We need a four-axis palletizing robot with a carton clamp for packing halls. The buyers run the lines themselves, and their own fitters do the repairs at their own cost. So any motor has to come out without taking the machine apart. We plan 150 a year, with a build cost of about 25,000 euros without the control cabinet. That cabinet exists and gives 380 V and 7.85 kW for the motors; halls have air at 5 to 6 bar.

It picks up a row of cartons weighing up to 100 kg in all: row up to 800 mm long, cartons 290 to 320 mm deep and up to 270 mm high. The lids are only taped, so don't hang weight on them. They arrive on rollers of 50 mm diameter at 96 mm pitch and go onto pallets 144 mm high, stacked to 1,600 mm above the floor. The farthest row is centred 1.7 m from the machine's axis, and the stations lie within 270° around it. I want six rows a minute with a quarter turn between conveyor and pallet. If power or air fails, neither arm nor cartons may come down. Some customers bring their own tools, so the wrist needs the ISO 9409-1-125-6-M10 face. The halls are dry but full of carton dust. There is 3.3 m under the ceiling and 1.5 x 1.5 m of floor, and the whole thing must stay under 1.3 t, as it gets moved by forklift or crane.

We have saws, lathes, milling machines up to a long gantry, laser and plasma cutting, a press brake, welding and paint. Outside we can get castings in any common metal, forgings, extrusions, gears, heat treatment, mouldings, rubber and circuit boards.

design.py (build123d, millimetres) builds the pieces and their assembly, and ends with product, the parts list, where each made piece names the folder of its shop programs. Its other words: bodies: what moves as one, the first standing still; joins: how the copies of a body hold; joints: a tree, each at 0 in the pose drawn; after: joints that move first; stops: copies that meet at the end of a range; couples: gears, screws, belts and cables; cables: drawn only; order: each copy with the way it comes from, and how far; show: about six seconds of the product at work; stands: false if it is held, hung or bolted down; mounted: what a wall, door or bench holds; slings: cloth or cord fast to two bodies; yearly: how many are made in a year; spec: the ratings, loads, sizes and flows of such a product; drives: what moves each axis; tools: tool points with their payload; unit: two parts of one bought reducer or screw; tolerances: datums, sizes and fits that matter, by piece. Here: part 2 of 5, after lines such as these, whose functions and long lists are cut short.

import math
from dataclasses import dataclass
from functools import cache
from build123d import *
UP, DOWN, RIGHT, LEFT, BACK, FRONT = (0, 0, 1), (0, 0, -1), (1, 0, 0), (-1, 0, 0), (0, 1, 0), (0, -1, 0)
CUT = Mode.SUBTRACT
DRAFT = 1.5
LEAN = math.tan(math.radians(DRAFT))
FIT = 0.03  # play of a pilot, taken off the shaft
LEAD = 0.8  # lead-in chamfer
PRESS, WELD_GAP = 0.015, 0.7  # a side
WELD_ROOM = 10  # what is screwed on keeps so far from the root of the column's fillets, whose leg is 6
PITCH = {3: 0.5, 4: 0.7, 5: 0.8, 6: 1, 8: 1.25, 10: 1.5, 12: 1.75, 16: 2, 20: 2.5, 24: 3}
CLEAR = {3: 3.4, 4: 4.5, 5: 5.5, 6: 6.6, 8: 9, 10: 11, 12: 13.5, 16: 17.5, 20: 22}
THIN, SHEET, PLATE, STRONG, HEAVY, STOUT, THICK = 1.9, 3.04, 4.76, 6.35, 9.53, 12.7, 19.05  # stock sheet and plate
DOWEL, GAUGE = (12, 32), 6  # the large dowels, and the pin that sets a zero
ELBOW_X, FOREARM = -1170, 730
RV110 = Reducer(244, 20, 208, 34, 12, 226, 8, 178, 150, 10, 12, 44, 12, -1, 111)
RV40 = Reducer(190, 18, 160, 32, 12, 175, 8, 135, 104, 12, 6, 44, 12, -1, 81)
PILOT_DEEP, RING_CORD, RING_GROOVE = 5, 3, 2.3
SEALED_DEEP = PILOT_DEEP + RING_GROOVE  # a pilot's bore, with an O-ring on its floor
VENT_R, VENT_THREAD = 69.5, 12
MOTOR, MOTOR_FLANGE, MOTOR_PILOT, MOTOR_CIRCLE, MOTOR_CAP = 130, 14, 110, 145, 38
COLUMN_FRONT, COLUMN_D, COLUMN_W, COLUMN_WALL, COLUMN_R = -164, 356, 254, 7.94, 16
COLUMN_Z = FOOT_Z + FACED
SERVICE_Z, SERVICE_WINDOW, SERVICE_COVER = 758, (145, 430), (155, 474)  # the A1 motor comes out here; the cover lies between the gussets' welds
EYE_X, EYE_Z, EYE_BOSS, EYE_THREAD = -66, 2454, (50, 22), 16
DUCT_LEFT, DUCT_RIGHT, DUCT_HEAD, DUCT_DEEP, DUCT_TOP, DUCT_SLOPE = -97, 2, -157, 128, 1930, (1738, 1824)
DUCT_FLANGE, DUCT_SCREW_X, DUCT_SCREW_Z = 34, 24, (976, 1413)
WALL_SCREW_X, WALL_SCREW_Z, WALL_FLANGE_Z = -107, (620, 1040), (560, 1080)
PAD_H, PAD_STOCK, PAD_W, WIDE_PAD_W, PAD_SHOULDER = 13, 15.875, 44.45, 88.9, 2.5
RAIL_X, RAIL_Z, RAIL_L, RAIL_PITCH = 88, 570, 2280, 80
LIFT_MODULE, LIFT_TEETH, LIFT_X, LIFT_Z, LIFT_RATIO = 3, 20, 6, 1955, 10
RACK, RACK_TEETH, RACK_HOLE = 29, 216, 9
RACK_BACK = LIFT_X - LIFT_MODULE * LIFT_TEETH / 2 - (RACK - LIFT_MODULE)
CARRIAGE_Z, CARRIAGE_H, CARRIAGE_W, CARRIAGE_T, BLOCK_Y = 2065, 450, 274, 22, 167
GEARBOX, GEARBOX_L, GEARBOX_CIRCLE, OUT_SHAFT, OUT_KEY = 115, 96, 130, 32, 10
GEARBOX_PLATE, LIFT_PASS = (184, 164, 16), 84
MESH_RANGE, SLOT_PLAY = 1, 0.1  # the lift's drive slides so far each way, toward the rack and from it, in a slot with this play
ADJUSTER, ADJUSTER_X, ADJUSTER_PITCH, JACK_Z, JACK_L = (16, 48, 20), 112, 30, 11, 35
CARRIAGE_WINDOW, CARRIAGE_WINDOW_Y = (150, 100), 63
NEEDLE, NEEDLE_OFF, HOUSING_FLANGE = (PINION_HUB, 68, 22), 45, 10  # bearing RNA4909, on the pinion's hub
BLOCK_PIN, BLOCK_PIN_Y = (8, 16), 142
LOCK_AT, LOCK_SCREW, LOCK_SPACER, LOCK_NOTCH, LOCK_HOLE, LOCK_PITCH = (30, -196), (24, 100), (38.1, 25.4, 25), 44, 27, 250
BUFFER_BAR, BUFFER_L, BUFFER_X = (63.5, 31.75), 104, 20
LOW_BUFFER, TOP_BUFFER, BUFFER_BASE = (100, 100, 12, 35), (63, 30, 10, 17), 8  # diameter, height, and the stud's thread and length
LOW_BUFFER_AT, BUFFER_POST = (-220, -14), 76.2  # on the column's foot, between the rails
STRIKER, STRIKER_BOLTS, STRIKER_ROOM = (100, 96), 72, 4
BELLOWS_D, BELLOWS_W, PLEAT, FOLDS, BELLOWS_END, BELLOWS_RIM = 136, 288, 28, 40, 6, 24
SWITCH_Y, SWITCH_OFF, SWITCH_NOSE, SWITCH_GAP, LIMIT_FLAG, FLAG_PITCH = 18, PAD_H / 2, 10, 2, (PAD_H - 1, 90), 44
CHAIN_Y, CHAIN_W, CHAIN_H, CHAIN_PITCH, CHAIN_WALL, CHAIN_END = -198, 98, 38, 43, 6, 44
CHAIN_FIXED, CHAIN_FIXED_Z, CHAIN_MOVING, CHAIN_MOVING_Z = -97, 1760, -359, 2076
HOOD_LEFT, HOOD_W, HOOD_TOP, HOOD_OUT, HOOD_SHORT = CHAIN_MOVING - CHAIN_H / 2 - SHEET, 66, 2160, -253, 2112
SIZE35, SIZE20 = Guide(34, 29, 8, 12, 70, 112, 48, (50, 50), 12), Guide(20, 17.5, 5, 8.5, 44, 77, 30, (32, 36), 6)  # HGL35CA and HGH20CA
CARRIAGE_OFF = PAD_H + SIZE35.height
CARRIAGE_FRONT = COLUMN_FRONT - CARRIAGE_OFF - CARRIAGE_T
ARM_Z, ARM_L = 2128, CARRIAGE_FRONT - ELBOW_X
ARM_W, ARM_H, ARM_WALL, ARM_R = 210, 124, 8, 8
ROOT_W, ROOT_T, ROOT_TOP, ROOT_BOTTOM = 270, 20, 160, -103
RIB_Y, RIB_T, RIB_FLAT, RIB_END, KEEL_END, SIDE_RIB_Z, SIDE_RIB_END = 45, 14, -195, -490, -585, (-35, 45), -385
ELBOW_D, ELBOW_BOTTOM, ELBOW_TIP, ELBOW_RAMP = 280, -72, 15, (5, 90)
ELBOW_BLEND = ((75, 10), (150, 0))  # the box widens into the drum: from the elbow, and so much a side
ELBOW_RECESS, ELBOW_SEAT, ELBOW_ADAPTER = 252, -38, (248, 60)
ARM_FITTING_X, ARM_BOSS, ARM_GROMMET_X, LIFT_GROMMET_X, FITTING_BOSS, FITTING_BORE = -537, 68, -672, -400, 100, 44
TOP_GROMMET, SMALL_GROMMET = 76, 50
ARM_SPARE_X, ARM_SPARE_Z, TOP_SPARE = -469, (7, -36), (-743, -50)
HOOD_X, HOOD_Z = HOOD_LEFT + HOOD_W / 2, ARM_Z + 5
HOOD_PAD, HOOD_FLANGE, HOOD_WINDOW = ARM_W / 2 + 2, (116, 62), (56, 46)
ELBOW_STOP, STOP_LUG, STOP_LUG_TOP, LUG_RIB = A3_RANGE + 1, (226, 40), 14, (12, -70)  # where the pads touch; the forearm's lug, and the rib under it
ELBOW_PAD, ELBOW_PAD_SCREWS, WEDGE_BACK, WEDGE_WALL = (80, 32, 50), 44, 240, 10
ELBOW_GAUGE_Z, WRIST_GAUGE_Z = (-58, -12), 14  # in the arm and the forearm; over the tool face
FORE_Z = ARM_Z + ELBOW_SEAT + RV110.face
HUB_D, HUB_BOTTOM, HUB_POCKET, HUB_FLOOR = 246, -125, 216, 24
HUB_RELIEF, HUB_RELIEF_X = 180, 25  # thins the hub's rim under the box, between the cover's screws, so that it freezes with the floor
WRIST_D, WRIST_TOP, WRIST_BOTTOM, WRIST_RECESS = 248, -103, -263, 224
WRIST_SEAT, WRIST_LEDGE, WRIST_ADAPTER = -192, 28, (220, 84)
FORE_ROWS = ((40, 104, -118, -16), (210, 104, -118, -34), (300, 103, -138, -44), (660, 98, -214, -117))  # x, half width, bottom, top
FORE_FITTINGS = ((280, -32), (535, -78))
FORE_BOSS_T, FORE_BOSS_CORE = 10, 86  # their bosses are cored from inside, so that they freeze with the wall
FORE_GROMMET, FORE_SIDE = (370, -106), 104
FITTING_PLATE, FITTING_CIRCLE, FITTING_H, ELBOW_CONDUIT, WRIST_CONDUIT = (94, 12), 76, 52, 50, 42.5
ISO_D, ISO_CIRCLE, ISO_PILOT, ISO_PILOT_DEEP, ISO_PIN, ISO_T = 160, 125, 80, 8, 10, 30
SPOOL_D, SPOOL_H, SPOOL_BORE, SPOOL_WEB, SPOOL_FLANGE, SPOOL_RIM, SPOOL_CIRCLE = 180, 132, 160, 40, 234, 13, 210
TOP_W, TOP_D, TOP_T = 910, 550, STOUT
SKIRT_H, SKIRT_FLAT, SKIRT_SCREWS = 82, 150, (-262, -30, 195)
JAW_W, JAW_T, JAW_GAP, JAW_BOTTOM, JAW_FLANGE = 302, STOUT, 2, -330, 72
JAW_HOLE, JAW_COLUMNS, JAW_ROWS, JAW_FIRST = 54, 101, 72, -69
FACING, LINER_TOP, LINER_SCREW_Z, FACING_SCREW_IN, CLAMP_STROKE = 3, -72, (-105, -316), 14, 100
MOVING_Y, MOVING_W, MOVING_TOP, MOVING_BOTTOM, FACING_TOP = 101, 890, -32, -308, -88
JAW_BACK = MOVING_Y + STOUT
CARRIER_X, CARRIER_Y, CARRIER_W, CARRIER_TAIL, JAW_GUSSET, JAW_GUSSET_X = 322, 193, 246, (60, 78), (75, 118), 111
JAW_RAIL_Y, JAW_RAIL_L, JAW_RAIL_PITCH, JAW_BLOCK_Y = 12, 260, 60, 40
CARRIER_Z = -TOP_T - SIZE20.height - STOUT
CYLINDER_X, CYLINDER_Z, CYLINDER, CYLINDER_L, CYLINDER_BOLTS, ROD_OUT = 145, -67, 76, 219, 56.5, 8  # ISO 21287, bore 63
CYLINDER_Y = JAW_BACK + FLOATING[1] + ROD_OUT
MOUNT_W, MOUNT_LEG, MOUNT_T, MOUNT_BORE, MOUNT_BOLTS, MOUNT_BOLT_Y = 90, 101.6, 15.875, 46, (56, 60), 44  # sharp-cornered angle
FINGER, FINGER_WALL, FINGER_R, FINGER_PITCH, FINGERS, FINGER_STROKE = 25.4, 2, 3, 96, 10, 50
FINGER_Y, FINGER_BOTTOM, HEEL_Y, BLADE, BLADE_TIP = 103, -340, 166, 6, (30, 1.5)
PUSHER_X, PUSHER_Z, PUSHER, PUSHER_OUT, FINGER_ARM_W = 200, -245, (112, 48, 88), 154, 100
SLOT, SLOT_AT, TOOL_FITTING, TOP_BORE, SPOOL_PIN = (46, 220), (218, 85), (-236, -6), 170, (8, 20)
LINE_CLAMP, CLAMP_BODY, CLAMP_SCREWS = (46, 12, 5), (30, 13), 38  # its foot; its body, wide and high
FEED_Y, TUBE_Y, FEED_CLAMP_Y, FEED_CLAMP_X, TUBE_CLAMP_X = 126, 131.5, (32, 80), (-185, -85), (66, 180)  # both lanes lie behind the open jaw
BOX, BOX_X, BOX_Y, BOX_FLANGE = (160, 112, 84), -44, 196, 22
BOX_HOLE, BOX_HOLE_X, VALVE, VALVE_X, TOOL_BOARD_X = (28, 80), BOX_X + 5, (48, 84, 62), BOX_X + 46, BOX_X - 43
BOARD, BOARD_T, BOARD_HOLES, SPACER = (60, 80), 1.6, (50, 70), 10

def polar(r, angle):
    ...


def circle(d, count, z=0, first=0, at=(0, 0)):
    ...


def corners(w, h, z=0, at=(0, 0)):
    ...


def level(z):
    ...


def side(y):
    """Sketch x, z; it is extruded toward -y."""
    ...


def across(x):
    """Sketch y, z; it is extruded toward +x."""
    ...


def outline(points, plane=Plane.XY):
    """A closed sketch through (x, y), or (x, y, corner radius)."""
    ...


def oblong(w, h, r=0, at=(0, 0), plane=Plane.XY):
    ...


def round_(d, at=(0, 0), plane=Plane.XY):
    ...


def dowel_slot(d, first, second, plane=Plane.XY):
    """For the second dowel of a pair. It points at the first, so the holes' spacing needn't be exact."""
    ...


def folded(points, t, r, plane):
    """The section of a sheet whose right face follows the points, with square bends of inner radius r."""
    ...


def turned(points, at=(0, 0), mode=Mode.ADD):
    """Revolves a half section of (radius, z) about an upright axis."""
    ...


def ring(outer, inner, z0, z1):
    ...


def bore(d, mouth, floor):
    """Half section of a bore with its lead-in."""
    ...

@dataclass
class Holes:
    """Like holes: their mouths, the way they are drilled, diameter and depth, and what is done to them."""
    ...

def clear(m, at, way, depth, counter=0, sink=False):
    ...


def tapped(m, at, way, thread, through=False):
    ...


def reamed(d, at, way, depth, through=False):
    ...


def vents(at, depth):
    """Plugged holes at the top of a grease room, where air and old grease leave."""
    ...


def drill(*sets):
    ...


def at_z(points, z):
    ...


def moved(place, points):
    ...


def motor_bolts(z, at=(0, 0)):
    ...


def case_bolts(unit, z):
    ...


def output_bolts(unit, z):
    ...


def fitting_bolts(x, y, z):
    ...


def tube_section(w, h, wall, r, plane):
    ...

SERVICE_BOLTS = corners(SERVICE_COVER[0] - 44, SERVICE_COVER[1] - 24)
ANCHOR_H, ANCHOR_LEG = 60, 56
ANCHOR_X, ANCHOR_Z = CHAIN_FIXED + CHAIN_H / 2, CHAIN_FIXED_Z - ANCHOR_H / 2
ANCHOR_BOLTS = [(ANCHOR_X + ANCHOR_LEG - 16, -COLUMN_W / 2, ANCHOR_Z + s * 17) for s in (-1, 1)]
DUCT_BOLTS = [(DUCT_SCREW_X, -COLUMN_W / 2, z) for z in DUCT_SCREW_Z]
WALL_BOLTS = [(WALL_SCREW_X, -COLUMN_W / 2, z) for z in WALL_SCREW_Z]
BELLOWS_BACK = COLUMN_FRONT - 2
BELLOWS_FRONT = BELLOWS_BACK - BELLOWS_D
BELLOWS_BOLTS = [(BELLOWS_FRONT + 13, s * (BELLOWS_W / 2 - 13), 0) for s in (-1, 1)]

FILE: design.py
EYE_PROFILE = [(EYE_THREAD / 2, 0), (EYE_BOSS[0] / 2, 0), (EYE_BOSS[0] / 2, EYE_BOSS[1] - 2), (EYE_BOSS[0] / 2 - 2, EYE_BOSS[1]), (EYE_THREAD / 2, EYE_BOSS[1])]


def make_eye_boss():
    with BuildPart() as part:
        turned(EYE_PROFILE)
    return part.part


SERVICE_HOLES = clear(6, at_z(SERVICE_BOLTS, SHEET), DOWN, SHEET)


def make_service_cover():
    with BuildPart() as part:
        extrude(oblong(*SERVICE_COVER, 10), SHEET)
        drill(SERVICE_HOLES)
    return part.part


DUCT_Y, DUCT_Z = -COLUMN_W / 2 - DUCT_DEEP, COLUMN_Z + 3
DUCT_HOLES = clear(8, moved(Pos(0, -THIN, 0), DUCT_BOLTS), BACK, THIN)
WALL_X = ANCHOR_X + 3
WALL_HOLES = clear(6, moved(Pos(0, -THIN, 0), WALL_BOLTS), BACK, THIN)
DUCT_SEAM, DUCT_BEND = WALL_X + THIN / 2, 2 * THIN


def duct_roof(left, right):
    """The face's top, folded back to the column."""
    extrude(folded([(-COLUMN_W / 2 - 1, DUCT_TOP), (DUCT_Y, DUCT_TOP), (DUCT_Y, DUCT_SLOPE[1])], THIN, THIN, across(left)), right - left)


def make_duct():
    """Covers the cables where they leave the column. Its flange and side are cut back round the weld of the column's foot. It shares the column's axis and the floor."""
    wall = -COLUMN_W / 2
    with BuildPart() as part:
        path = [(DUCT_SEAM, DUCT_Y), (DUCT_RIGHT, DUCT_Y), (DUCT_RIGHT, wall - THIN), (DUCT_RIGHT + DUCT_FLANGE, wall - THIN)]
        extrude(folded(path, THIN, THIN, level(DUCT_Z)), DUCT_TOP - DUCT_BEND - 3 - DUCT_Z)
        duct_roof(DUCT_SEAM, DUCT_RIGHT - DUCT_BEND - 3)
        extrude(oblong(2 * WELD_ROOM, 2 * WELD_ROOM, at=(wall, COLUMN_Z), plane=across(DUCT_RIGHT)), 2 * DUCT_FLANGE, both=True, mode=CUT)
        drill(DUCT_HOLES)
    return part.part


def make_duct_cheek():
    """Guides the chain's fixed leg and shuts the duct's head. It meets the duct in a seam down the face, on the edge of the duct wall."""
    wall, shoulder = -COLUMN_W / 2, DUCT_TOP - DUCT_BEND - 3
    with BuildPart() as part:
        face = [(DUCT_LEFT, DUCT_Z), (DUCT_SEAM, DUCT_Z), (DUCT_SEAM, shoulder), (DUCT_HEAD, shoulder), (DUCT_HEAD, DUCT_SLOPE[1]), (DUCT_LEFT, DUCT_SLOPE[0])]
        extrude(outline(face, side(DUCT_Y + THIN)), THIN)
        duct_roof(DUCT_HEAD + DUCT_BEND + 3, DUCT_SEAM)
        extrude(folded([(DUCT_LEFT, DUCT_TOP), (DUCT_HEAD, DUCT_TOP), (DUCT_HEAD, DUCT_SLOPE[1])], THIN, THIN, side(wall - 1)), DUCT_DEEP - 1 - DUCT_BEND - 3)
        end = [(wall - 1, DUCT_SLOPE[1]), (wall - 1, shoulder), (DUCT_Y + THIN + 0.5, shoulder), (DUCT_Y + THIN + 0.5, DUCT_SLOPE[1])]
        extrude(outline(end, across(DUCT_HEAD)), THIN)
    return part.part


def make_duct_wall():
    """Backs the chain's fixed leg; its flange is the duct's second hold on the column."""
    x, wall, face = WALL_X + THIN, -COLUMN_W / 2, DUCT_Y + THIN
    top, free = ANCHOR_Z - ANCHOR_H / 2 - 5, wall - DUCT_BEND - 3
    with BuildPart() as part:
        extrude(outline([(face, DUCT_Z), (wall - WELD_ROOM, DUCT_Z), (free, COLUMN_Z + WELD_ROOM), (free, top), (face, top)], across(WALL_X)), THIN)
        extrude(folded([(x, face), (x, wall), (WALL_SCREW_X - 10, wall)], THIN, THIN, level(WALL_FLANGE_Z[0])), WALL_FLANGE_Z[1] - WALL_FLANGE_Z[0])
        drill(WALL_HOLES)
    return part.part


def chain_bolts(x, z):
    return [(x, CHAIN_Y + s * 26, z) for s in (-1, 1)]


CHAIN_BOLT_IN = CHAIN_END / 2
ANCHOR_HOLES = [clear(6, moved(Pos(0, -PLATE, 0), ANCHOR_BOLTS), BACK, PLATE), clear(6, chain_bolts(ANCHOR_X + PLATE, CHAIN_FIXED_Z - CHAIN_BOLT_IN), LEFT, PLATE)]


def make_chain_anchor():
    with BuildPart() as part:
        path = [(ANCHOR_X + ANCHOR_LEG, -COLUMN_W / 2), (ANCHOR_X, -COLUMN_W / 2), (ANCHOR_X, CHAIN_Y - CHAIN_W / 2)]
        extrude(folded(path, PLATE, PLATE, level(ANCHOR_Z - ANCHOR_H / 2)), ANCHOR_H)
        drill(*ANCHOR_HOLES)
    return part.part


# ---------------------------------------------------------------- carriage
LIFT_AT = (LIFT_X, LIFT_Z - CARRIAGE_Z)
BLOCK_AT = corners(2 * RAIL_X, 2 * BLOCK_Y)
ROOT_BOLTS = [(s * 120, z) for z in (-83, 5, 104) for s in (-1, 1)] + [(y, 144) for y in (-88, 0, 88)]  # across, up
ROOT_DOWEL, ROOT_DOWELS = (10, 36), [(s * 120, -58) for s in (-1, 1)]
GEARBOX_PLATE_BOLTS = [(s * 80, y, 0) for y in (-57, 0, 50) for s in (-1, 1)]
GEARBOX_PLATE_Y = -15
COVER_BOLT_Y, END_BOLT_X = (-190, -84, -60, 100, 205), 70
STRIKER_BOLT_X = [s * STRIKER_BOLTS / 2 - LOW_BUFFER_AT[1] for s in (-1, 1)]
ADJUSTER_AT, ADJUSTER_BOLTS = Pos(ADJUSTER_X, LIFT_AT[1], CARRIAGE_T), [(0, s * ADJUSTER_PITCH / 2, 0) for s in (-1, 1)]
on_carriage = lambda points: [(y, z + ARM_Z - CARRIAGE_Z, CARRIAGE_T) for y, z in points]
CARRIAGE_HOLES = {
    "blocks": clear(8, [p for at in BLOCK_AT for p in corners(*SIZE35.holes, CARRIAGE_T, at)], DOWN, CARRIAGE_T, counter=12),
    "arm": tapped(12, on_carriage(ROOT_BOLTS), DOWN, CARRIAGE_T, True),
    "dowels": reamed(ROOT_DOWEL[0], on_carriage(ROOT_DOWELS), DOWN, CARRIAGE_T, True),
    "gearbox": tapped(8, moved(Pos(*LIFT_AT, CARRIAGE_T), GEARBOX_PLATE_BOLTS), DOWN, CARRIAGE_T, True),
    "pins": reamed(BLOCK_PIN[0], [(-RAIL_X - (SIZE35.block_w + BLOCK_PIN[0]) / 2, s * BLOCK_PIN_Y, 0) for s in (-1, 1)], UP, 10),  # the master rail's blocks lie against them
    "adjuster": tapped(6, moved(ADJUSTER_AT, ADJUSTER_BOLTS), DOWN, CARRIAGE_T, True),
    "lock": tapped(LOCK_SCREW[0], [(*LOCK_AT, CARRIAGE_T)], DOWN, CARRIAGE_T, True),
}
CARRIAGE_EDGE_HOLES = [*[tapped(5, [(s * CARRIAGE_W / 2, y, CARRIAGE_T / 2) for y in COVER_BOLT_Y], (-s, 0, 0), 11) for s in (-1, 1)],
                       *[tapped(6, [(x, s * CARRIAGE_H / 2, CARRIAGE_T / 2) for x in (-END_BOLT_X, END_BOLT_X)], (0, -s, 0), 12) for s in (-1, 1)]]
BUFFER_HOLES = [tapped(8, [(x, -CARRIAGE_H / 2, CARRIAGE_T / 2) for x in STRIKER_BOLT_X], BACK, 17),
                tapped(TOP_BUFFER[2], [(BUFFER_X, CARRIAGE_H / 2, CARRIAGE_T / 2)], FRONT, TOP_BUFFER[3])]


def mesh_slots(d, points, plane=Plane.XY):
    """Slots in which the lift's drive slides toward the rack."""
    with BuildSketch(plane) as sketch:
        with Locations(*[p[:2] for p in points]):
            SlotOverall(d + 2 * MESH_RANGE, d)
    return sketch.sketch


def make_carriage():
    with BuildPart() as part:
        extrude(oblong(CARRIAGE_W, CARRIAGE_H, 2), CARRIAGE_T)
        extrude(mesh_slots(LIFT_PASS + SLOT_PLAY, [LIFT_AT]), CARRIAGE_T, mode=CUT)
        extrude(mesh_slots(LIFT_PASS + SLOT_PLAY + 2 * LEAD, [LIFT_AT], level(CARRIAGE_T)), -LEAD, taper=45, mode=CUT)
        extrude(oblong(*CARRIAGE_WINDOW, 20, (0, CARRIAGE_WINDOW_Y)), CARRIAGE_T, mode=CUT)
        drill(*CARRIAGE_HOLES.values(), *CARRIAGE_EDGE_HOLES, *BUFFER_HOLES)
    return part.part


def make_lock_spacer():
    """In service the lock screw is parked tight on it, 8 mm short of the column. Screwed home without it, the screw passes a hole in the column's wall
    and holds the carriage while the motor or its brake is off; the loaded lift bends it with 315 MPa, under a third of its yield."""
    with BuildPart() as part:
        turned(ring(*LOCK_SPACER[:2], 0, LOCK_SPACER[2]))
    return part.part


ADJUSTER_HOLES = [clear(6, at_z(ADJUSTER_BOLTS, ADJUSTER[2]), DOWN, ADJUSTER[2]), tapped(8, [(ADJUSTER[0] / 2, 0, JACK_Z)], LEFT, ADJUSTER[0], True)]
JACK_OUT = LIFT_X + GEARBOX_PLATE[0] / 2 + JACK_L - ADJUSTER_X - ADJUSTER[0] / 2


def make_mesh_adjuster():
    """Its jack screw pushes the gearbox plate toward the rack. The pinion is run in tight at the rack's highest place, and the screw is backed off a sixth of a turn
    for 0.15 of backlash; then the plate is screwed fast and the nut locked. Wear is taken up likewise."""
    with BuildPart() as part:
        extrude(oblong(*ADJUSTER[:2], 2), ADJUSTER[2])
        drill(*ADJUSTER_HOLES)
    return part.part


COVER_W = CARRIAGE_OFF + CARRIAGE_T - 2
OILER_AT, OILER = (-COVER_W / 2 + 18, -72), (30, 66, 18)
SWITCH_AT = (COVER_W / 2 + 2 - SWITCH_OFF, SWITCH_Y)
TUBE_SLOT, TUBE_SLOT_AT = (8, 36), (28, -44)
COVER_HOLES = clear(5, [(CARRIAGE_T / 2 - COVER_W / 2, y, SHEET) for y in COVER_BOLT_Y], DOWN, SHEET)
OILER_BOLTS = COVER_HOLES.at[1:3]
SWITCH_BOLTS = [(SWITCH_AT[0] - 17, SWITCH_Y + s * 13, SHEET) for s in (-1, 1)]
SWITCH_HOLES = tapped(3, SWITCH_BOLTS, DOWN, SHEET, True)


def make_carriage_cover():
    """Serves both sides; the limit switch looks through its notch, and the grease tubes pass its slot."""
    with BuildPart() as part:
        extrude(oblong(COVER_W, CARRIAGE_H, 2), SHEET)
        extrude(oblong(24, 42, 2, (COVER_W / 2, SWITCH_Y)), SHEET, mode=CUT)
        extrude(oblong(*TUBE_SLOT, 3, TUBE_SLOT_AT), SHEET, mode=CUT)
        drill(COVER_HOLES, SWITCH_HOLES)
    return part.part


END_X = CARRIAGE_FRONT + CARRIAGE_T / 2
END_HOLES = [clear(6, [(END_X, s * END_BOLT_X, SHEET) for s in (-1, 1)], DOWN, SHEET), clear(6, at_z(BELLOWS_BOLTS, SHEET), DOWN, SHEET),
             clear(TOP_BUFFER[2], [(END_X, -BUFFER_X, SHEET)], DOWN, SHEET), clear(8, [(END_X, -x, SHEET) for x in STRIKER_BOLT_X], DOWN, SHEET)]
STRIKER_HOLES = clear(8, at_z(END_HOLES[3].at, 0), UP, STOUT, sink=True)


def make_bellows_frame():
    """Screwed to each end of the carriage; it reaches round the rails."""
    half = [(BELLOWS_FRONT, BELLOWS_W / 2, 4), (BELLOWS_BACK, BELLOWS_W / 2, 2), (BELLOWS_BACK, BELLOWS_W / 2 - BELLOWS_RIM, 2), (END_X + 20, BELLOWS_W / 2 - BELLOWS_RIM, 6)]
    with BuildPart() as part:
        extrude(outline(half + [(x, -y, r) for x, y, r in half[::-1]]), SHEET)
        drill(*END_HOLES)
    return part.part


def make_buffer_striker():
    """Under the carriage; it lands on the lower buffer, and is notched round the rack."""
    x, y = LOW_BUFFER_AT
    front, back, near, far = x - STRIKER[0] / 2, COLUMN_FRONT - 2 * STRIKER_ROOM, y - STRIKER[1] / 2, y + STRIKER[1] / 2
    rack_x, rack_y = COLUMN_FRONT - PAD_H - RACK - STRIKER_ROOM, -RACK_BACK - RACK - STRIKER_ROOM
    with BuildPart() as part:
        extrude(outline([(front, near, 8), (back, near, 8), (back, rack_y, 4), (rack_x, rack_y, 4), (rack_x, far, 4), (front, far, 8)]), STOUT)
        drill(STRIKER_HOLES)
    return part.part


GEARBOX_PLATE_HOLES = clear(8, circle(GEARBOX_CIRCLE, 4, 0, 45), UP, GEARBOX_PLATE[2], sink=True)
WASHER = (16, 8.4, 1.6)


def make_gearbox_plate():
    """Slides on the carriage to set the mesh; it is notched round the lock screw."""
    w, h, t = GEARBOX_PLATE
    low, high, x, r = GEARBOX_PLATE_Y - h / 2, GEARBOX_PLATE_Y + h / 2, LOCK_AT[0] - LIFT_AT[0], LOCK_NOTCH / 2
    roof = LOCK_AT[1] - LIFT_AT[1] + r
    notch = [(x - r, low, 3), (x - r, roof, r - 2), (x + r, roof, r - 2), (x + r, low, 3)]
    with BuildPart() as part:
        extrude(outline([(-w / 2, low, 8), *notch, (w / 2, low, 8), (w / 2, high, 8), (-w / 2, high, 8)]), t)
        turned(bore(MOTOR_PILOT, t, 0), mode=CUT)
        extrude(mesh_slots(CLEAR[8], GEARBOX_PLATE_BOLTS), t, mode=CUT)
        drill(GEARBOX_PLATE_HOLES)
    return part.part


HOUSING_END = NEEDLE_OFF - CARRIAGE_OFF - CARRIAGE_T
HOUSING_R, HOUSING_PILOT, NEEDLE_SEAT = MOTOR_PILOT / 2 + PRESS, (LIFT_PASS - FIT) / 2, NEEDLE[1] / 2 - PRESS
HOUSING_PROFILE = [(NEEDLE_SEAT + LEAD, HOUSING_END), (HOUSING_PILOT - LEAD, HOUSING_END), (HOUSING_PILOT, HOUSING_END + LEAD), (HOUSING_PILOT, 0), (HOUSING_R, 0),
                   (HOUSING_R, HOUSING_FLANGE - LEAD), (HOUSING_R - LEAD, HOUSING_FLANGE), (NEEDLE_SEAT - 3, HOUSING_FLANGE), (NEEDLE_SEAT - 3, HOUSING_END + NEEDLE[2]),
                   (NEEDLE_SEAT, HOUSING_END + NEEDLE[2]), (NEEDLE_SEAT, HOUSING_END + LEAD)]


def make_pinion_housing():
    """Pressed into the gearbox plate. Its pilot slides in the carriage's slot and bears the lift's weight there, and its needle bearing takes the tooth load off the gearbox."""
    with BuildPart() as part:
        turned(HOUSING_PROFILE)
    return part.part


HOOD_BOLTS = [(x, -HOOD_PAD, z) for x, z, _ in corners(HOOD_FLANGE[0] - 20, 34, at=(HOOD_X, HOOD_Z))]
HOOD_FLANGE_HOLES = clear(6, corners(HOOD_FLANGE[0] - 20, 34, PLATE), DOWN, PLATE)
HOOD_HOLES = clear(6, chain_bolts(HOOD_LEFT, CHAIN_MOVING_Z - CHAIN_BOLT_IN), RIGHT, SHEET)
HOOD_BOTTOM = CHAIN_MOVING_Z - 2 * CHAIN_BOLT_IN + 4


def make_hood_flange():
    with BuildPart() as part:
        extrude(oblong(*HOOD_FLANGE, 6), PLATE)
        extrude(oblong(*HOOD_WINDOW, 6), PLATE, mode=CUT)
        drill(HOOD_FLANGE_HOLES)
    return part.part


def make_chain_hood():
    """Carries the chain's moving end, and turns the cables into the arm."""
    bend, root, right = 2 * SHEET, -HOOD_PAD - PLATE, HOOD_LEFT + HOOD_W
    with BuildPart() as part:
        path = [(right, HOOD_SHORT), (right, HOOD_TOP), (HOOD_LEFT, HOOD_TOP), (HOOD_LEFT, HOOD_SHORT)]
        extrude(folded(path, SHEET, SHEET, side(root)), root - HOOD_OUT - bend - 4)
        wall = [(HOOD_OUT + bend + 4, HOOD_SHORT), (HOOD_OUT + bend + 4, HOOD_BOTTOM, 3), (CHAIN_Y + CHAIN_W / 2, HOOD_BOTTOM, 3), (CHAIN_Y + CHAIN_W / 2, HOOD_SHORT)]
        extrude(outline(wall, across(HOOD_LEFT)), SHEET)
        extrude(folded([(root, HOOD_TOP), (HOOD_OUT, HOOD_TOP), (HOOD_OUT, HOOD_SHORT)], SHEET, SHEET, across(HOOD_LEFT + bend + 1)), HOOD_W - 2 * bend - 2)
        face = [(HOOD_LEFT + bend + 1, HOOD_SHORT), (HOOD_LEFT + bend + 1, HOOD_BOTTOM + 8), (HOOD_LEFT + bend + 5, HOOD_BOTTOM + 8), (right - bend - 1, HOOD_SHORT)]
        extrude(outline(face, side(HOOD_OUT + SHEET)), SHEET)
        drill(HOOD_HOLES)
    return part.part


# ---------------------------------------------------------------- first arm
ELBOW_AT = (-ARM_L, 0)
IN_ARM = Pos(-CARRIAGE_FRONT, 0, -ARM_Z)
ARM_HOLES = {
    "root": clear(12, [(-ROOT_T, y, z) for y, z in ROOT_BOLTS], RIGHT, ROOT_T),
    "dowel": reamed(ROOT_DOWEL[0], [(0, *ROOT_DOWELS[0])], LEFT, ROOT_T, True),
    "reducer": tapped(8, moved(Pos(ELBOW_AT), case_bolts(RV110, ELBOW_SEAT)), DOWN, 18),
    "fitting": tapped(5, fitting_bolts(ARM_FITTING_X, 0, ARM_BOSS), DOWN, ARM_BOSS - ARM_H / 2 + ARM_WALL, True),
    "hood": tapped(6, moved(IN_ARM, HOOD_BOLTS), BACK, ARM_WALL + 3, True),
    "spare": tapped(6, [(ARM_SPARE_X, -ARM_W / 2, z) for z in ARM_SPARE_Z], BACK, ARM_WALL + 2, True),
    "top spare": tapped(6, [(*TOP_SPARE, ARM_H / 2)], DOWN, ARM_WALL, True),
    "zero": reamed(GAUGE, [(-ARM_L, ELBOW_D / 2 + ELBOW_GAUGE_Z[0] * LEAN, ELBOW_GAUGE_Z[0])], FRONT, 12),  # a gauge with two pins joins it to the hub's hole at the elbow's zero
}
PAD_X, PAD_Z = STOP_LUG[0] - ELBOW_PAD[0] / 2, STOP_LUG_TOP - ELBOW_PAD[1] / 2
WEDGE_Z = FORE_Z - ARM_Z + PAD_Z - ELBOW_PAD[1] / 2


def arm_section(plane, ribs=False, wall=0, wider=0):
    """Across the arm: the box with its draft, and at the root the top, side and bottom ribs."""
    y = lambda z: ARM_W / 2 + wider - wall - abs(z) * LEAN
    h, r = ARM_H / 2 - wall, ARM_R
    half = [(y(h), -h, r), (y(0), 0), (y(h), h, r)]
    if ribs:
        side_rib = lambda z: [(y(z - 5), z - 5, 3), (ROOT_W / 2 + 5, z - 4), (ROOT_W / 2 + 5, z + 4), (y(z + 5), z + 5, 3)]
        rise, drop = ROOT_TOP + 5, ROOT_BOTTOM - 5
        keel = y(h) - RIB_T - 2
        half = [(keel, -h, 4), (keel - (drop + h) * LEAN, drop), (y(drop), drop), *side_rib(SIDE_RIB_Z[0]), (y(0), 0), *side_rib(SIDE_RIB_Z[1]), (y(h), h, r),
                (RIB_Y + RIB_T / 2 + 2, h, 4), (RIB_Y + RIB_T / 2 + 2 - (rise - h) * LEAN, rise), (RIB_Y - RIB_T / 2 - 2 + (rise - h) * LEAN, rise), (RIB_Y - RIB_T / 2 - 2, h, 4)]
    return outline(half + [(-p[0], *p[1:]) for p in half[::-1]], plane)


def root_flange(x):
    w = ROOT_W / 2 + 2
    half = [(w + ROOT_BOTTOM * LEAN, ROOT_BOTTOM, 6), (w, 0), (w - ROOT_TOP * LEAN, ROOT_TOP, 10)]
    return outline(half + [(-p[0], *p[1:]) for p in half[::-1]], across(x))


def stop_wedge(wall=0):  # the elbow's hard stop hangs under the arm
    """Its flanks lie where the forearm's pads arrive; with a wall, this is its cored hollow, which leaves that wall all round."""
    flank = moved(Rot(0, 0, 180 - ELBOW_STOP), [(PAD_X + s * (ELBOW_PAD[0] / 2 + 3), -STOP_LUG[1] / 2 - ELBOW_PAD[2]) for s in (-1, 1)])
    half = [(x - ARM_L, y, 3) for x, y, _ in flank] + [(WEDGE_BACK - ARM_L, flank[1][1], 6)]
    with BuildSketch(level(WEDGE_Z + wall)) as sketch:
        add(outline([(x, y, 0 if wall else r) for x, y, r in half + [(x, -y, r) for x, y, r in half[::-1]]]))
        if wall:
            offset(amount=-wall, kind=Kind.INTERSECTION)
            fillet(sketch.vertices(), 3)
    return sketch.sketch

@cache
def arm_skin():
    h, r = ARM_H / 2, ELBOW_D / 2
    with BuildPart() as ribs:
        extrude(arm_section(across(KEEL_END), True), -KEEL_END - ROOT_T / 2)
        profile = [(0, ROOT_TOP - 2), (RIB_FLAT, ROOT_TOP - 2, 300), (RIB_END - 60, h - 20), (KEEL_END, h - 20), (KEEL_END + 3, -h - 12), (-280, ROOT_BOTTOM + 8), (0, ROOT_BOTTOM + 1)]
        extrude(outline(profile, Plane.XZ), ROOT_W, both=True, mode=Mode.INTERSECT)
        plan = [(0, ROOT_W / 2 - 1), (SIDE_RIB_END, ARM_W / 2 + 5), (SIDE_RIB_END - 6, ARM_W / 2 - 1), (KEEL_END - 5, ARM_W / 2 - 1)]
        for hand in (-1, 1):
            scrap = [(x, hand * y) for x, y in plan] + [(KEEL_END - 5, hand * ROOT_W), (0, hand * ROOT_W)]
            for z in SIDE_RIB_Z:
                extrude(outline(scrap, level(z)), 12, both=True, mode=CUT)
    with BuildPart() as part:
        turned([(0, ELBOW_BOTTOM), (r + ELBOW_BOTTOM * LEAN, ELBOW_BOTTOM), (r, 0), (r - h * LEAN, h), (0, h)], ELBOW_AT)
        extrude(arm_section(across(-ARM_L)), ARM_L - ROOT_T / 2)
        loft([arm_section(across(x - ARM_L), wider=wider) for x, wider in ELBOW_BLEND], ruled=True)
        step = [(-ARM_L - r - 5, ELBOW_TIP), (ELBOW_RAMP[0] - ARM_L, ELBOW_TIP, 40), (ELBOW_RAMP[1] - ARM_L + 10, h + 6), (-ARM_L - r - 5, h + 6)]
        extrude(outline(step, Plane.XZ), ELBOW_D, both=True, mode=CUT)
        add(ribs.part)
        extrude(root_flange(-ROOT_T), ROOT_T)
        extrude(stop_wedge(), -WEDGE_Z - h + 4, taper=-DRAFT)
        extrude(round_(FITTING_BOSS, (ARM_FITTING_X, 0), level(h - 4)), ARM_BOSS - h + 4, taper=10)
        extrude(oblong(HOOD_FLANGE[0] + 4, HOOD_FLANGE[1] + 2, 6, (HOOD_X - CARRIAGE_FRONT, HOOD_Z - ARM_Z), side(-HOOD_PAD + 6)), 6)
    return part.part


ARM_WINDOWS = [(ARM_FITTING_X, FITTING_BORE, 1), (ARM_GROMMET_X, TOP_GROMMET, 1), (LIFT_GROMMET_X, SMALL_GROMMET, -1)]  # x, diameter, top or bottom


@cache
def arm_room():
    with BuildPart() as part:
        extrude(arm_section(across(80 - ARM_L), wall=ARM_WALL), ARM_L - 80 + 10)
        extrude(round_(ELBOW_D - 10, ELBOW_AT), ARM_H, both=True, mode=CUT)
        extrude(stop_wedge(WEDGE_WALL), -WEDGE_Z - ARM_H / 2, taper=-DRAFT)
    return part.part


ELBOW_WELL = [(0, ELBOW_SEAT + 103), (ELBOW_RECESS / 2 + 100 * LEAN, ELBOW_SEAT + 103), (ELBOW_RECESS / 2, ELBOW_SEAT + 3), (ELBOW_RECESS / 2, ELBOW_SEAT), (0, ELBOW_SEAT)]


def make_first_arm():
    with BuildPart() as part:
        add(arm_skin())
        add(arm_room(), mode=CUT)
        for x, d, way in ARM_WINDOWS:
            extrude(round_(d, (x, 0)), way * (ARM_BOSS + 1), mode=CUT)
        extrude(oblong(*HOOD_WINDOW, 6, (HOOD_X - CARRIAGE_FRONT, HOOD_Z - ARM_Z), side(0)), HOOD_PAD, mode=CUT)
        turned(ELBOW_WELL, ELBOW_AT, CUT)
        turned(bore(RV110.spigot, ELBOW_SEAT, ELBOW_BOTTOM), ELBOW_AT, CUT)
        extrude(dowel_slot(ROOT_DOWEL[0], *ROOT_DOWELS, across(0)), -ROOT_T, mode=CUT)
        drill(*ARM_HOLES.values())
    return part.part


def adapter_profile(unit, d, top):
    """Half section of a motor adapter; z = 0 is the reducer's seat."""
    r, spigot, pilot, floor = d / 2, unit.spigot / 2, MOTOR_PILOT / 2, top - SEALED_DEEP
    return [(spigot + LEAD, unit.flange), (r - LEAD, unit.flange), (r, unit.flange + LEAD), (r, top - LEAD), (r - LEAD, top), (pilot + LEAD, top), (pilot, top - LEAD),
            (pilot, floor), (ADAPTER_BORE / 2, floor), (ADAPTER_BORE / 2, unit.top + ADAPTER_GAP), (spigot, unit.top + ADAPTER_GAP), (spigot, unit.flange + LEAD)]


def adapter_holes(unit, top, screw, vent):
    return [clear(8, case_bolts(unit, top), DOWN, top - unit.flange, counter=top - screw + 15), tapped(8, motor_bolts(top), DOWN, 19), vents([(*polar(VENT_R, vent), top)], top - unit.top)]


ADAPTER_BORE, ADAPTER_GAP = 60, 0.2
ELBOW_ADAPTER_HOLES, WRIST_ADAPTER_HOLES = adapter_holes(RV110, ELBOW_ADAPTER[1], 60, 90), adapter_holes(RV40, WRIST_ADAPTER[1], 80, 0)


def make_elbow_adapter():
    with BuildPart() as part:
        turned(adapter_profile(RV110, *ELBOW_ADAPTER))
        drill(*ELBOW_ADAPTER_HOLES)
    return part.part


def make_wrist_adapter():
    with BuildPart() as part:
        turned(adapter_profile(RV40, *WRIST_ADAPTER))
        drill(*WRIST_ADAPTER_HOLES)
    return part.part


FITTING_PLATE_HOLES = clear(5, fitting_bolts(0, 0, FITTING_PLATE[1]), DOWN, FITTING_PLATE[1])


def make_conduit_plate():
    with BuildPart() as part:
        extrude(oblong(FITTING_PLATE[0], FITTING_PLATE[0], 16), FITTING_PLATE[1])
        turned(bore(FITTING_BORE, FITTING_PLATE[1], 0), mode=CUT)
        drill(FITTING_PLATE_HOLES)
    return part.part


# ---------------------------------------------------------------- forearm
WRIST_AT = (FOREARM, 0)
HUB_COVER_BOLTS = circle((HUB_D + HUB_POCKET) / 2, 4, 0, 45)
FOREARM_HOLES = {
    "hub": clear(10, output_bolts(RV110, -HUB_FLOOR), UP, HUB_FLOOR),
    **{f"pad {k}": tapped(6, [(PAD_X + j * ELBOW_PAD_SCREWS / 2, s * STOP_LUG[1] / 2, PAD_Z) for j in (-1, 1)], (0, -s, 0), 14) for k, s in enumerate((-1, 1))},
    "elbow zero": reamed(GAUGE, [(0, -HUB_D / 2, ELBOW_GAUGE_Z[1])], BACK, 12),
    "wrist zero": reamed(GAUGE, [(FOREARM, -WRIST_D / 2, WRIST_SEAT + RV40.face - ISO_T + WRIST_GAUGE_Z)], BACK, (WRIST_D - WRIST_RECESS) / 2, True),  # a pin goes on into the tool flange
    "grease": tapped(10, [(0, 0, -HUB_FLOOR)], UP, HUB_FLOOR, True),
    "reducer": tapped(8, moved(Pos(WRIST_AT), case_bolts(RV40, WRIST_SEAT)), DOWN, 18),
    "cover": tapped(5, at_z(HUB_COVER_BOLTS, HUB_BOTTOM), UP, 11),
    **{f"fitting {k}": tapped(5, fitting_bolts(x, 0, z), DOWN, FORE_BOSS_T, True) for k, (x, z) in enumerate(FORE_FITTINGS)},
}


def fore_section(x, y, bottom, top, wall=0):
    """Across the forearm; top and bottom are crowned by the draft from its middle plane."""
    y, bottom, top = y - wall, bottom + wall, top - wall
    half = [(0, bottom), (y, bottom + y * LEAN, ARM_R), (y, top - y * LEAN, ARM_R), (0, top)]
    return outline(half + [(-p[0], *p[1:]) for p in half[2:0:-1]], across(x))


@cache
def forearm_skin():
    with BuildPart() as part:
        loft([fore_section(*row) for row in FORE_ROWS], ruled=True)
        extrude(round_(HUB_D, plane=level(HUB_BOTTOM)), PILOT_DEEP - HUB_BOTTOM)
        extrude(round_(WRIST_D, WRIST_AT, level(WRIST_BOTTOM)), WRIST_TOP - WRIST_BOTTOM)
        for x, z in FORE_FITTINGS:
            extrude(round_(FITTING_BOSS, (x, 0), level(z)), -34)
        inner, outer, low = STOP_LUG[0] - ELBOW_PAD[0] - 1, STOP_LUG[0] + 1, PILOT_DEEP - 1  # it stays low under the arm's drum
        lug = [(HUB_POCKET / 2, -40), (outer, -40), (outer, STOP_LUG_TOP, 2), (inner, STOP_LUG_TOP, 2), (inner, low, 3), (HUB_POCKET / 2, low)]
        extrude(outline(lug, Plane.XZ), STOP_LUG[1] / 2, both=True, taper=DRAFT)
        extrude(round_(SMALL_GROMMET + 26, FORE_GROMMET, side(FORE_SIDE - 6)), -6, taper=15)
    return part.part


@cache
def forearm_room():
    with BuildPart() as part:
        loft([fore_section(*row, ARM_WALL) for row in FORE_ROWS], ruled=True)
        for x, z in FORE_FITTINGS:
            turned([(0, z - FORE_BOSS_T), (FORE_BOSS_CORE / 2, z - FORE_BOSS_T, 2), (FORE_BOSS_CORE / 2, z - 40), (0, z - 40)], (x, 0))
        extrude(round_(WRIST_D, WRIST_AT), WRIST_BOTTOM, mode=CUT)
        extrude(round_(HUB_D, plane=level(-HUB_FLOOR - 14)), 40, mode=CUT)
        extrude(oblong(LUG_RIB[0], HUB_D, at=(PAD_X, 0)), LUG_RIB[1], mode=CUT)  # leads the stop's blow into both side walls
        extrude(round_(HUB_RELIEF, (HUB_RELIEF_X, 0), level(HUB_BOTTOM - 10)), 40)
        turned([(0, HUB_BOTTOM - 10), (HUB_POCKET / 2, HUB_BOTTOM - 10), (HUB_POCKET / 2, -HUB_FLOOR - 3, 12), (0, -HUB_FLOOR - 3)])
    return part.part


HUB_SPOT = RV110.out_circle + 28


def make_forearm():
    with BuildPart() as part:
        add(forearm_skin())
        add(forearm_room(), mode=CUT)
        turned(bore(RV110.output, PILOT_DEEP, 0), mode=CUT)
        extrude(round_(HUB_SPOT, plane=level(-HUB_FLOOR)), -10, mode=CUT)
        extrude(round_(WRIST_RECESS, WRIST_AT, level(WRIST_SEAT)), WRIST_TOP - WRIST_SEAT, mode=CUT)
        turned(bore(RV40.spigot, WRIST_SEAT, WRIST_BOTTOM), WRIST_AT, CUT)
        turned([(0, WRIST_BOTTOM), (WRIST_RECESS / 2, WRIST_BOTTOM), (WRIST_RECESS / 2, WRIST_SEAT - WRIST_LEDGE, 8), (0, WRIST_SEAT - WRIST_LEDGE)], WRIST_AT, CUT)
        for x, z in FORE_FITTINGS:
            extrude(round_(FITTING_BORE, (x, 0), level(z)), -45, mode=CUT)
        extrude(round_(SMALL_GROMMET, FORE_GROMMET, side(FORE_SIDE + 10)), 30, mode=CUT)
        drill(*FOREARM_HOLES.values())
    return part.part


HUB_COVER_HOLES = clear(5, HUB_COVER_BOLTS, UP, SHEET)


def make_hub_cover():
    with BuildPart() as part:
        extrude(round_(HUB_D), SHEET)
        drill(HUB_COVER_HOLES)
    return part.part


# ---------------------------------------------------------------- tool flange and gripper
ISO_BOLTS, ISO_PIN_AT = circle(ISO_CIRCLE, 6, 0, 30), [(ISO_CIRCLE / 2, 0, 0)]
OUTPUT_TURN = -15
TOOL_FLANGE_HOLES = {
    "reducer": clear(12, moved(Rot(0, 0, OUTPUT_TURN), output_bolts(RV40, 0)), UP, ISO_T, counter=13),
    "tool": tapped(10, ISO_BOLTS, UP, 18),
    "pin": reamed(ISO_PIN, ISO_PIN_AT, UP, 12),
    "grease": tapped(10, [(0, 0, ISO_PILOT_DEEP)], UP, ISO_T - ISO_PILOT_DEEP, True),
}
TOOL_FLANGE_PROFILE = [(0, ISO_PILOT_DEEP), (ISO_PILOT / 2, ISO_PILOT_DEEP), (ISO_PILOT / 2, LEAD), (ISO_PILOT / 2 + LEAD, 0), (ISO_D / 2 - LEAD, 0), (ISO_D / 2, LEAD), (ISO_D / 2, ISO_T + PILOT_DEEP - LEAD),
                       (ISO_D / 2 - LEAD, ISO_T + PILOT_DEEP), (RV40.output / 2 + LEAD, ISO_T + PILOT_DEEP), (RV40.output / 2, ISO_T + PILOT_DEEP - LEAD), (RV40.output / 2, ISO_T), (0, ISO_T)]


FLANGE_GAUGE = reamed(GAUGE, [(-ISO_D / 2, 0, WRIST_GAUGE_Z)], RIGHT, 12)


def make_tool_flange():
    """ISO 9409-1-125-6-M10."""
    with BuildPart() as part:
        turned(TOOL_FLANGE_PROFILE)
        drill(*TOOL_FLANGE_HOLES.values(), FLANGE_GAUGE)
    return part.part


SPOOL_BOLTS, SPOOL_PIN_AT = circle(SPOOL_CIRCLE, 12, 0, 0), circle(SPOOL_CIRCLE, 1, 0, 105)
SPOOL_HOLES = {
    "flange": clear(10, at_z(ISO_BOLTS, SPOOL_H), DOWN, SPOOL_WEB),
    "pin": reamed(ISO_PIN + 0.1, at_z(ISO_PIN_AT, SPOOL_H), DOWN, 17),  # the pilot locates it; the dowel only clocks it, and can't drop out
    "plate": clear(8, SPOOL_BOLTS, UP, SPOOL_RIM),
    "plate pin": reamed(SPOOL_PIN[0] + 0.1, SPOOL_PIN_AT, UP, SPOOL_RIM, True),  # pilot and dowel locate the gripper, which comes off at these bolts
}
SPOOL_SPIGOT, SPOOL_PILOT = (ISO_PILOT - FIT) / 2, TOP_BORE / 2 - FIT
SPOOL_PROFILE = [(SPOOL_BORE / 2 + LEAD, -PILOT_DEEP), (SPOOL_PILOT - LEAD, -PILOT_DEEP), (SPOOL_PILOT, LEAD - PILOT_DEEP), (SPOOL_PILOT, 0),
                 (SPOOL_FLANGE / 2 - LEAD, 0), (SPOOL_FLANGE / 2, LEAD), (SPOOL_FLANGE / 2, SPOOL_RIM - LEAD), (SPOOL_FLANGE / 2 - LEAD, SPOOL_RIM),
                 (SPOOL_D / 2 + 2, SPOOL_RIM), (SPOOL_D / 2, SPOOL_RIM + 2), (SPOOL_D / 2, SPOOL_H - LEAD), (SPOOL_D / 2 - LEAD, SPOOL_H), (SPOOL_SPIGOT, SPOOL_H),
                 (SPOOL_SPIGOT, SPOOL_H + PILOT_DEEP - LEAD), (SPOOL_SPIGOT - LEAD, SPOOL_H + PILOT_DEEP), (30, SPOOL_H + PILOT_DEEP), (30, SPOOL_H - SPOOL_WEB),
                 (SPOOL_BORE / 2, SPOOL_H - SPOOL_WEB), (SPOOL_BORE / 2, LEAD - PILOT_DEEP)]


def make_spool():
    with BuildPart() as part:
        turned(SPOOL_PROFILE)
        drill(*SPOOL_HOLES.values())
    return part.part


JAW_X = [k * (JAW_W + JAW_GAP) for k in (-1, 0, 1)]
JAW_BOLTS = corners(JAW_W - 36, 32, 0, (0, JAW_T + JAW_FLANGE - 30 - TOP_D / 2))
MOUNT_BOLT_AT = corners(*MOUNT_BOLTS, 0, (0, MOUNT_BOLT_Y))
JAW_RAIL_BOLT_Y = [10 + JAW_RAIL_PITCH * k for k in range(5)]
BOX_BOLTS = corners(BOX[0] + BOX_FLANGE, 70, 0, (BOX_X, BOX_Y))
VALVE_BOLTS = [(VALVE_X, BOX_Y + s * (VALVE[1] / 2 - 6), 0) for s in (-1, 1)]
TUBE_CLAMPS = [Pos(x, TUBE_Y, -TOP_T) * Rot(0, 0, -90) for x in TUBE_CLAMP_X]
FEED_CLAMPS = [Pos(TOOL_FITTING[0], y, -TOP_T) for y in FEED_CLAMP_Y] + [Pos(x, FEED_Y, -TOP_T) * Rot(0, 0, -90) for x in FEED_CLAMP_X]
LINE_CLAMP_BOLTS = [(s * CLAMP_SCREWS / 2, 0, 0) for s in (-1, 1)]
TOP_HOLES = {
    "jaws": clear(6, [p for x in JAW_X for p in moved(Pos(x, 0), JAW_BOLTS)], DOWN, TOP_T, sink=True),
    "mounts": clear(8, [p for s in (-1, 1) for p in moved(Pos(s * CYLINDER_X, CYLINDER_Y), MOUNT_BOLT_AT)], DOWN, TOP_T, sink=True),
    "pin": reamed(SPOOL_PIN[0], SPOOL_PIN_AT, DOWN, TOP_T, True),
    "spool": tapped(8, SPOOL_BOLTS, DOWN, TOP_T, True),
    "small": tapped(5, [(s * CARRIER_X, JAW_RAIL_Y + y, 0) for s in (-1, 1) for y in JAW_RAIL_BOLT_Y] + fitting_bolts(*TOOL_FITTING, 0) + BOX_BOLTS + VALVE_BOLTS, DOWN, TOP_T, True),
    "board": tapped(3, corners(*BOARD_HOLES, 0, (TOOL_BOARD_X, BOX_Y)), DOWN, 7),
    "lines": tapped(4, [p for place in FEED_CLAMPS + TUBE_CLAMPS for p in moved(place, LINE_CLAMP_BOLTS)], UP, 8.5),
}
TOP_EDGE_HOLES = [tapped(5, [(s * TOP_W / 2, y, -TOP_T / 2) for y in SKIRT_SCREWS], (-s, 0, 0), 13) for s in (-1, 1)]


def make_top_plate():
    with BuildPart() as part:
        extrude(oblong(TOP_W, TOP_D, 2), -TOP_T)
        extrude(oblong(*SLOT, 20, SLOT_AT), -TOP_T, mode=CUT)
        extrude(oblong(*BOX_HOLE, 10, (BOX_HOLE_X, BOX_Y)), -TOP_T, mode=CUT)
        extrude(round_(FITTING_BORE, TOOL_FITTING), -TOP_T, mode=CUT)
        turned(bore(TOP_BORE, 0, -TOP_T), mode=CUT)
        drill(*TOP_HOLES.values(), *TOP_EDGE_HOLES)
    return part.part


SKIRT_HOLES = clear(5, [(y, -TOP_T / 2, PLATE) for y in SKIRT_SCREWS], DOWN, PLATE)


def make_skirt():
    with BuildPart() as part:
        extrude(outline([(-TOP_D / 2, 0, 2), (-TOP_D / 2, -SKIRT_H, 3), (SKIRT_FLAT, -SKIRT_H, 8), (TOP_D / 2 - 40, -TOP_T - 2, 8), (TOP_D / 2, -TOP_T - 2, 2), (TOP_D / 2, 0, 2)]), PLATE)
        drill(SKIRT_HOLES)
    return part.part


JAW_FLANGE_Y = JAW_T + JAW_FLANGE / 2 - TOP_D / 2
JAW_HOLES = tapped(6, moved(Pos(0, -JAW_FLANGE_Y, JAW_T), JAW_BOLTS), DOWN, JAW_T, True)
LINER_HOLES = tapped(4, [(s * (JAW_W / 2 - 16), z, 0) for s in (-1, 1) for z in LINER_SCREW_Z], UP, JAW_T, True)


def make_fixed_jaw():
    """Sketched as x and z of the gripper."""
    with BuildPart() as part:
        extrude(outline([(-JAW_W / 2, -TOP_T), (-JAW_W / 2, JAW_BOTTOM, 6), (JAW_W / 2, JAW_BOTTOM, 6), (JAW_W / 2, -TOP_T)]), JAW_T)
        with BuildSketch():
            with Locations((0, JAW_FIRST - 1.5 * JAW_ROWS)):
                with GridLocations(JAW_COLUMNS, JAW_ROWS, 3, 4):
                    Circle(JAW_HOLE / 2)
        extrude(amount=JAW_T, mode=CUT)
        drill(LINER_HOLES)
    return part.part


def make_jaw_flange():
    with BuildPart() as part:
        extrude(oblong(JAW_W, JAW_FLANGE), JAW_T)
        drill(JAW_HOLES)
    return part.part


LINER_Z, FACING_Z = (LINER_TOP + JAW_BOTTOM + 2) / 2, (FACING_TOP + MOVING_BOTTOM) / 2


def make_jaw_liner():
    with BuildPart() as part:
        extrude(oblong(TOP_W - 8, LINER_TOP - JAW_BOTTOM - 2, 6), FACING)
        drill(clear(4, [p for x in JAW_X for p in moved(Pos(x, -LINER_Z), LINER_HOLES.at)], UP, FACING))
    return part.part


FACING_BOLTS = corners(MOVING_W - 2 * FACING_SCREW_IN, FACING_TOP - MOVING_BOTTOM - 2 * FACING_SCREW_IN, FACING)


def make_jaw_facing():
    with BuildPart() as part:
        extrude(oblong(MOVING_W, FACING_TOP - MOVING_BOTTOM, 8), FACING)
        drill(clear(4, FACING_BOLTS, DOWN, FACING))
        drill(Holes([(x, z - FACING_Z, FACING) for x, z, _ in MOVING_HOLES["pushers"].at], DOWN, 6, FACING))  # a key reaches the pushers' screws
    return part.part


PUSHER_BOLTS, PUSHER_PLATE_BOLTS = corners(96, 30), (78, 26)
CARRIER_EDGE_X, GUSSET_DOWN, GUSSET_BACK = (-87, -45, 45, 87), (-22, -60), (30, 52)
GUSSET_AT = [i * CARRIER_X + j * JAW_GUSSET_X for i in (-1, 1) for j in (-1, 1)]
MOVING_HOLES = {
    "rods": clear(10, [(s * CYLINDER_X, CYLINDER_Z, STOUT) for s in (-1, 1)], DOWN, STOUT, sink=True),
    "frame": clear(6, [(s * CARRIER_X + x, CARRIER_Z + STOUT / 2, STOUT) for s in (-1, 1) for x in CARRIER_EDGE_X] + [(x, CARRIER_Z + z, STOUT) for x in GUSSET_AT for z in GUSSET_DOWN], DOWN, STOUT, sink=True),
    "pushers": clear(6, [p for s in (-1, 1) for p in moved(Pos(s * PUSHER_X, PUSHER_Z, STOUT), PUSHER_BOLTS)], DOWN, STOUT, sink=True),
    "facing": tapped(4, moved(Pos(0, FACING_Z, STOUT - FACING), FACING_BOLTS), DOWN, STOUT, True),
}


def make_moving_jaw():
    """Sketched as x and z of the gripper. Carriers and gussets are screwed to it, so nothing is welded or drawn out of true."""
    with BuildPart() as part:
        extrude(oblong(MOVING_W, MOVING_TOP - MOVING_BOTTOM, 8, (0, (MOVING_TOP + MOVING_BOTTOM) / 2)), STOUT)
        drill(*MOVING_HOLES.values())
    return part.part


CARRIER_FRONT = JAW_BACK - CARRIER_Y
CARRIER_HOLES = {
    "blocks": clear(5, [p for s in (-1, 1) for p in corners(*SIZE20.holes, 0, (0, s * JAW_BLOCK_Y))], UP, STOUT, counter=5.5),
    "gussets": clear(6, [(s * JAW_GUSSET_X, CARRIER_FRONT + y, STOUT) for s in (-1, 1) for y in GUSSET_BACK], DOWN, STOUT, sink=True),
    "jaw": tapped(6, [(x, CARRIER_FRONT, STOUT / 2) for x in CARRIER_EDGE_X], BACK, 15),
}


def make_jaw_carrier():
    half = [(CARRIER_W / 2, CARRIER_FRONT, 2), (CARRIER_W / 2, CARRIER_FRONT + JAW_GUSSET[0] + 2, 6), (CARRIER_TAIL[0] / 2, CARRIER_TAIL[1], 6)]
    with BuildPart() as part:
        extrude(outline(half + [(-x, y, r) for x, y, r in half[::-1]]), STOUT)
        drill(*CARRIER_HOLES.values())
    return part.part


JAW_GUSSET_HOLES = [tapped(6, [(0, z, STOUT / 2) for z in GUSSET_DOWN], RIGHT, 15), tapped(6, [(y, 0, STOUT / 2) for y in GUSSET_BACK], FRONT, 15)]


def make_jaw_gusset():
    reach, drop = JAW_GUSSET
    with BuildPart() as part:
        extrude(outline([(0, 0), (reach, 0), (reach, -8), (6, -drop), (0, -drop)]), STOUT)
        drill(*JAW_GUSSET_HOLES)
    return part.part


MOUNT_TOP = -TOP_T - CYLINDER_Z
MOUNT_HOLES = [clear(8, [(x, -MOUNT_T, z) for x, z, _ in corners(CYLINDER_BOLTS, CYLINDER_BOLTS)], BACK, MOUNT_T, sink=True),
               tapped(8, at_z(MOUNT_BOLT_AT, MOUNT_TOP), DOWN, MOUNT_T, True)]


def make_cylinder_mount():
    """An angle under the top plate; the origin is on the cylinder's face, and the floating joint passes its bore."""
    under, bottom, end = MOUNT_TOP - MOUNT_T, MOUNT_TOP - MOUNT_LEG, MOUNT_LEG - MOUNT_T
    with BuildPart() as part:
        section = [(-MOUNT_T, bottom), (0, bottom), (0, under), (end, under), (end, MOUNT_TOP), (-MOUNT_T, MOUNT_TOP)]
        extrude(outline(section, Plane.YZ), MOUNT_W / 2, both=True)
        extrude(round_(MOUNT_BORE, plane=Plane.XZ), MOUNT_T, mode=CUT)
        drill(*MOUNT_HOLES)
    return part.part


def make_finger_bar():
    with BuildPart() as part:
        extrude(tube_section(FINGER, FINGER, FINGER_WALL, FINGER_R, Plane.XY), MOVING_W / 2, both=True)
    return part.part


def make_finger():
    """Sketched as y and z of the gripper. The blade goes between the conveyor's rollers, just under the cartons; the heel lifts the bar clear of the rollers."""
    top, back, heel = FINGER_BOTTOM + BLADE, HEEL_Y + FINGER, FINGER_BOTTOM + FINGER
    with BuildPart() as part:
        extrude(outline([(FINGER_Y, FINGER_BOTTOM), (back, FINGER_BOTTOM), (back, heel), (HEEL_Y, heel), (HEEL_Y, top, 8.5), (FINGER_Y + BLADE_TIP[0], top), (FINGER_Y, FINGER_BOTTOM + BLADE_TIP[1])]), FINGER)
    return part.part


BAR_TOP, PUSHER_FACE = FINGER_BOTTOM + 2 * FINGER, JAW_BACK + PUSHER_OUT
FINGER_ARM_HOLES = clear(6, [(x, PUSHER_FACE + STRONG, z) for x, z, _ in corners(*PUSHER_PLATE_BOLTS, 0, (0, PUSHER_Z))], FRONT, STRONG)


def make_finger_arm():
    with BuildPart() as part:
        path = [(HEEL_Y + 4, BAR_TOP), (PUSHER_FACE + STRONG, BAR_TOP), (PUSHER_FACE + STRONG, PUSHER_Z + PUSHER[1] / 2)]
        extrude(folded(path, STRONG, 1.5 * STRONG, across(-FINGER_ARM_W / 2)), FINGER_ARM_W)
        drill(FINGER_ARM_HOLES)
    return part.part


BOX_HOLES = clear(5, moved(Pos(-BOX_X, -BOX_Y, THIN), BOX_BOLTS), DOWN, THIN)
BOX_PORT_Z, BOX_PORT_Y, BOX_TUBES, VALVE_PORTS = 54, 18, (36, 16, 30), 24


def make_valve_box():
    """Covers the valves and the tool board; the two holes at its side reach the valves' hand buttons."""
    w, d, h, bend = *BOX, 2 * THIN
    with BuildPart() as part:
        hat = [(w / 2 + BOX_FLANGE, THIN), (w / 2, THIN), (w / 2, h), (-w / 2, h), (-w / 2, THIN), (-w / 2 - BOX_FLANGE, THIN)]
        extrude(folded(hat, THIN, THIN, Plane.XZ), d / 2 - bend - 2, both=True)
        extrude(folded([(d / 2, 1), (d / 2, h), (-d / 2, h), (-d / 2, 1)], THIN, THIN, Plane.YZ), w / 2 - bend - 1, both=True)
        drill(Holes([(w / 2, s * BOX_PORT_Y, BOX_PORT_Z) for s in (-1, 1)], LEFT, 13, THIN), BOX_HOLES)
        extrude(oblong(*BOX_TUBES[:2], 6, (0, BOX_TUBES[2]), across(w / 2)), -THIN, mode=CUT)
    return part.part


# ---------------------------------------------------------------- bought units
def threads(*sets):
    """The tapped holes of a bought unit, as the product lists them."""
    return [{"male": False, "d": h.tap, "pitch": PITCH[h.tap], "from": list(p), "to": list(Vector(p) + Vector(h.way) * h.thread)} for h in sets for p in h.at]


def stud(d, length, pitch=None, at=(0, 0, 0), way=DOWN):
    return [{"male": True, "d": d, "pitch": pitch or PITCH[d], "from": list(at), "to": list(Vector(at) + Vector(way) * length)}]


def revolved(points):
    with BuildPart() as part:
        turned(points)
    return part.part


@cache
def make_ball_bearing(inner, outer, width):
    a, b = inner / 2, outer / 2
    race, ball = (b - a) * 0.28, min(b - a, width) * 0.32
    with BuildPart() as part:
        turned(ring(outer, outer - 2 * race, 0, width))
        turned(ring(inner + 2 * race, inner, 0, width))
        with Locations((0, 0, width / 2)):
            Torus((a + b) / 2, max(ball, (b - a) * 0.25))
    return part.part


def make_lip_seal(inner, outer, width):
    """Its lip and rim are drawn free, into the shaft and the bore that they press on."""
    a, b = inner / 2, outer / 2 + 0.15
    return revolved([(b, 0), (b, width), (a + 1, width), (a - 0.6, width / 2), (a + 1, 1), (a + 2.5, 1), (a + 2.5, width - 2), (b - 2, width - 2), (b - 2, 0)])
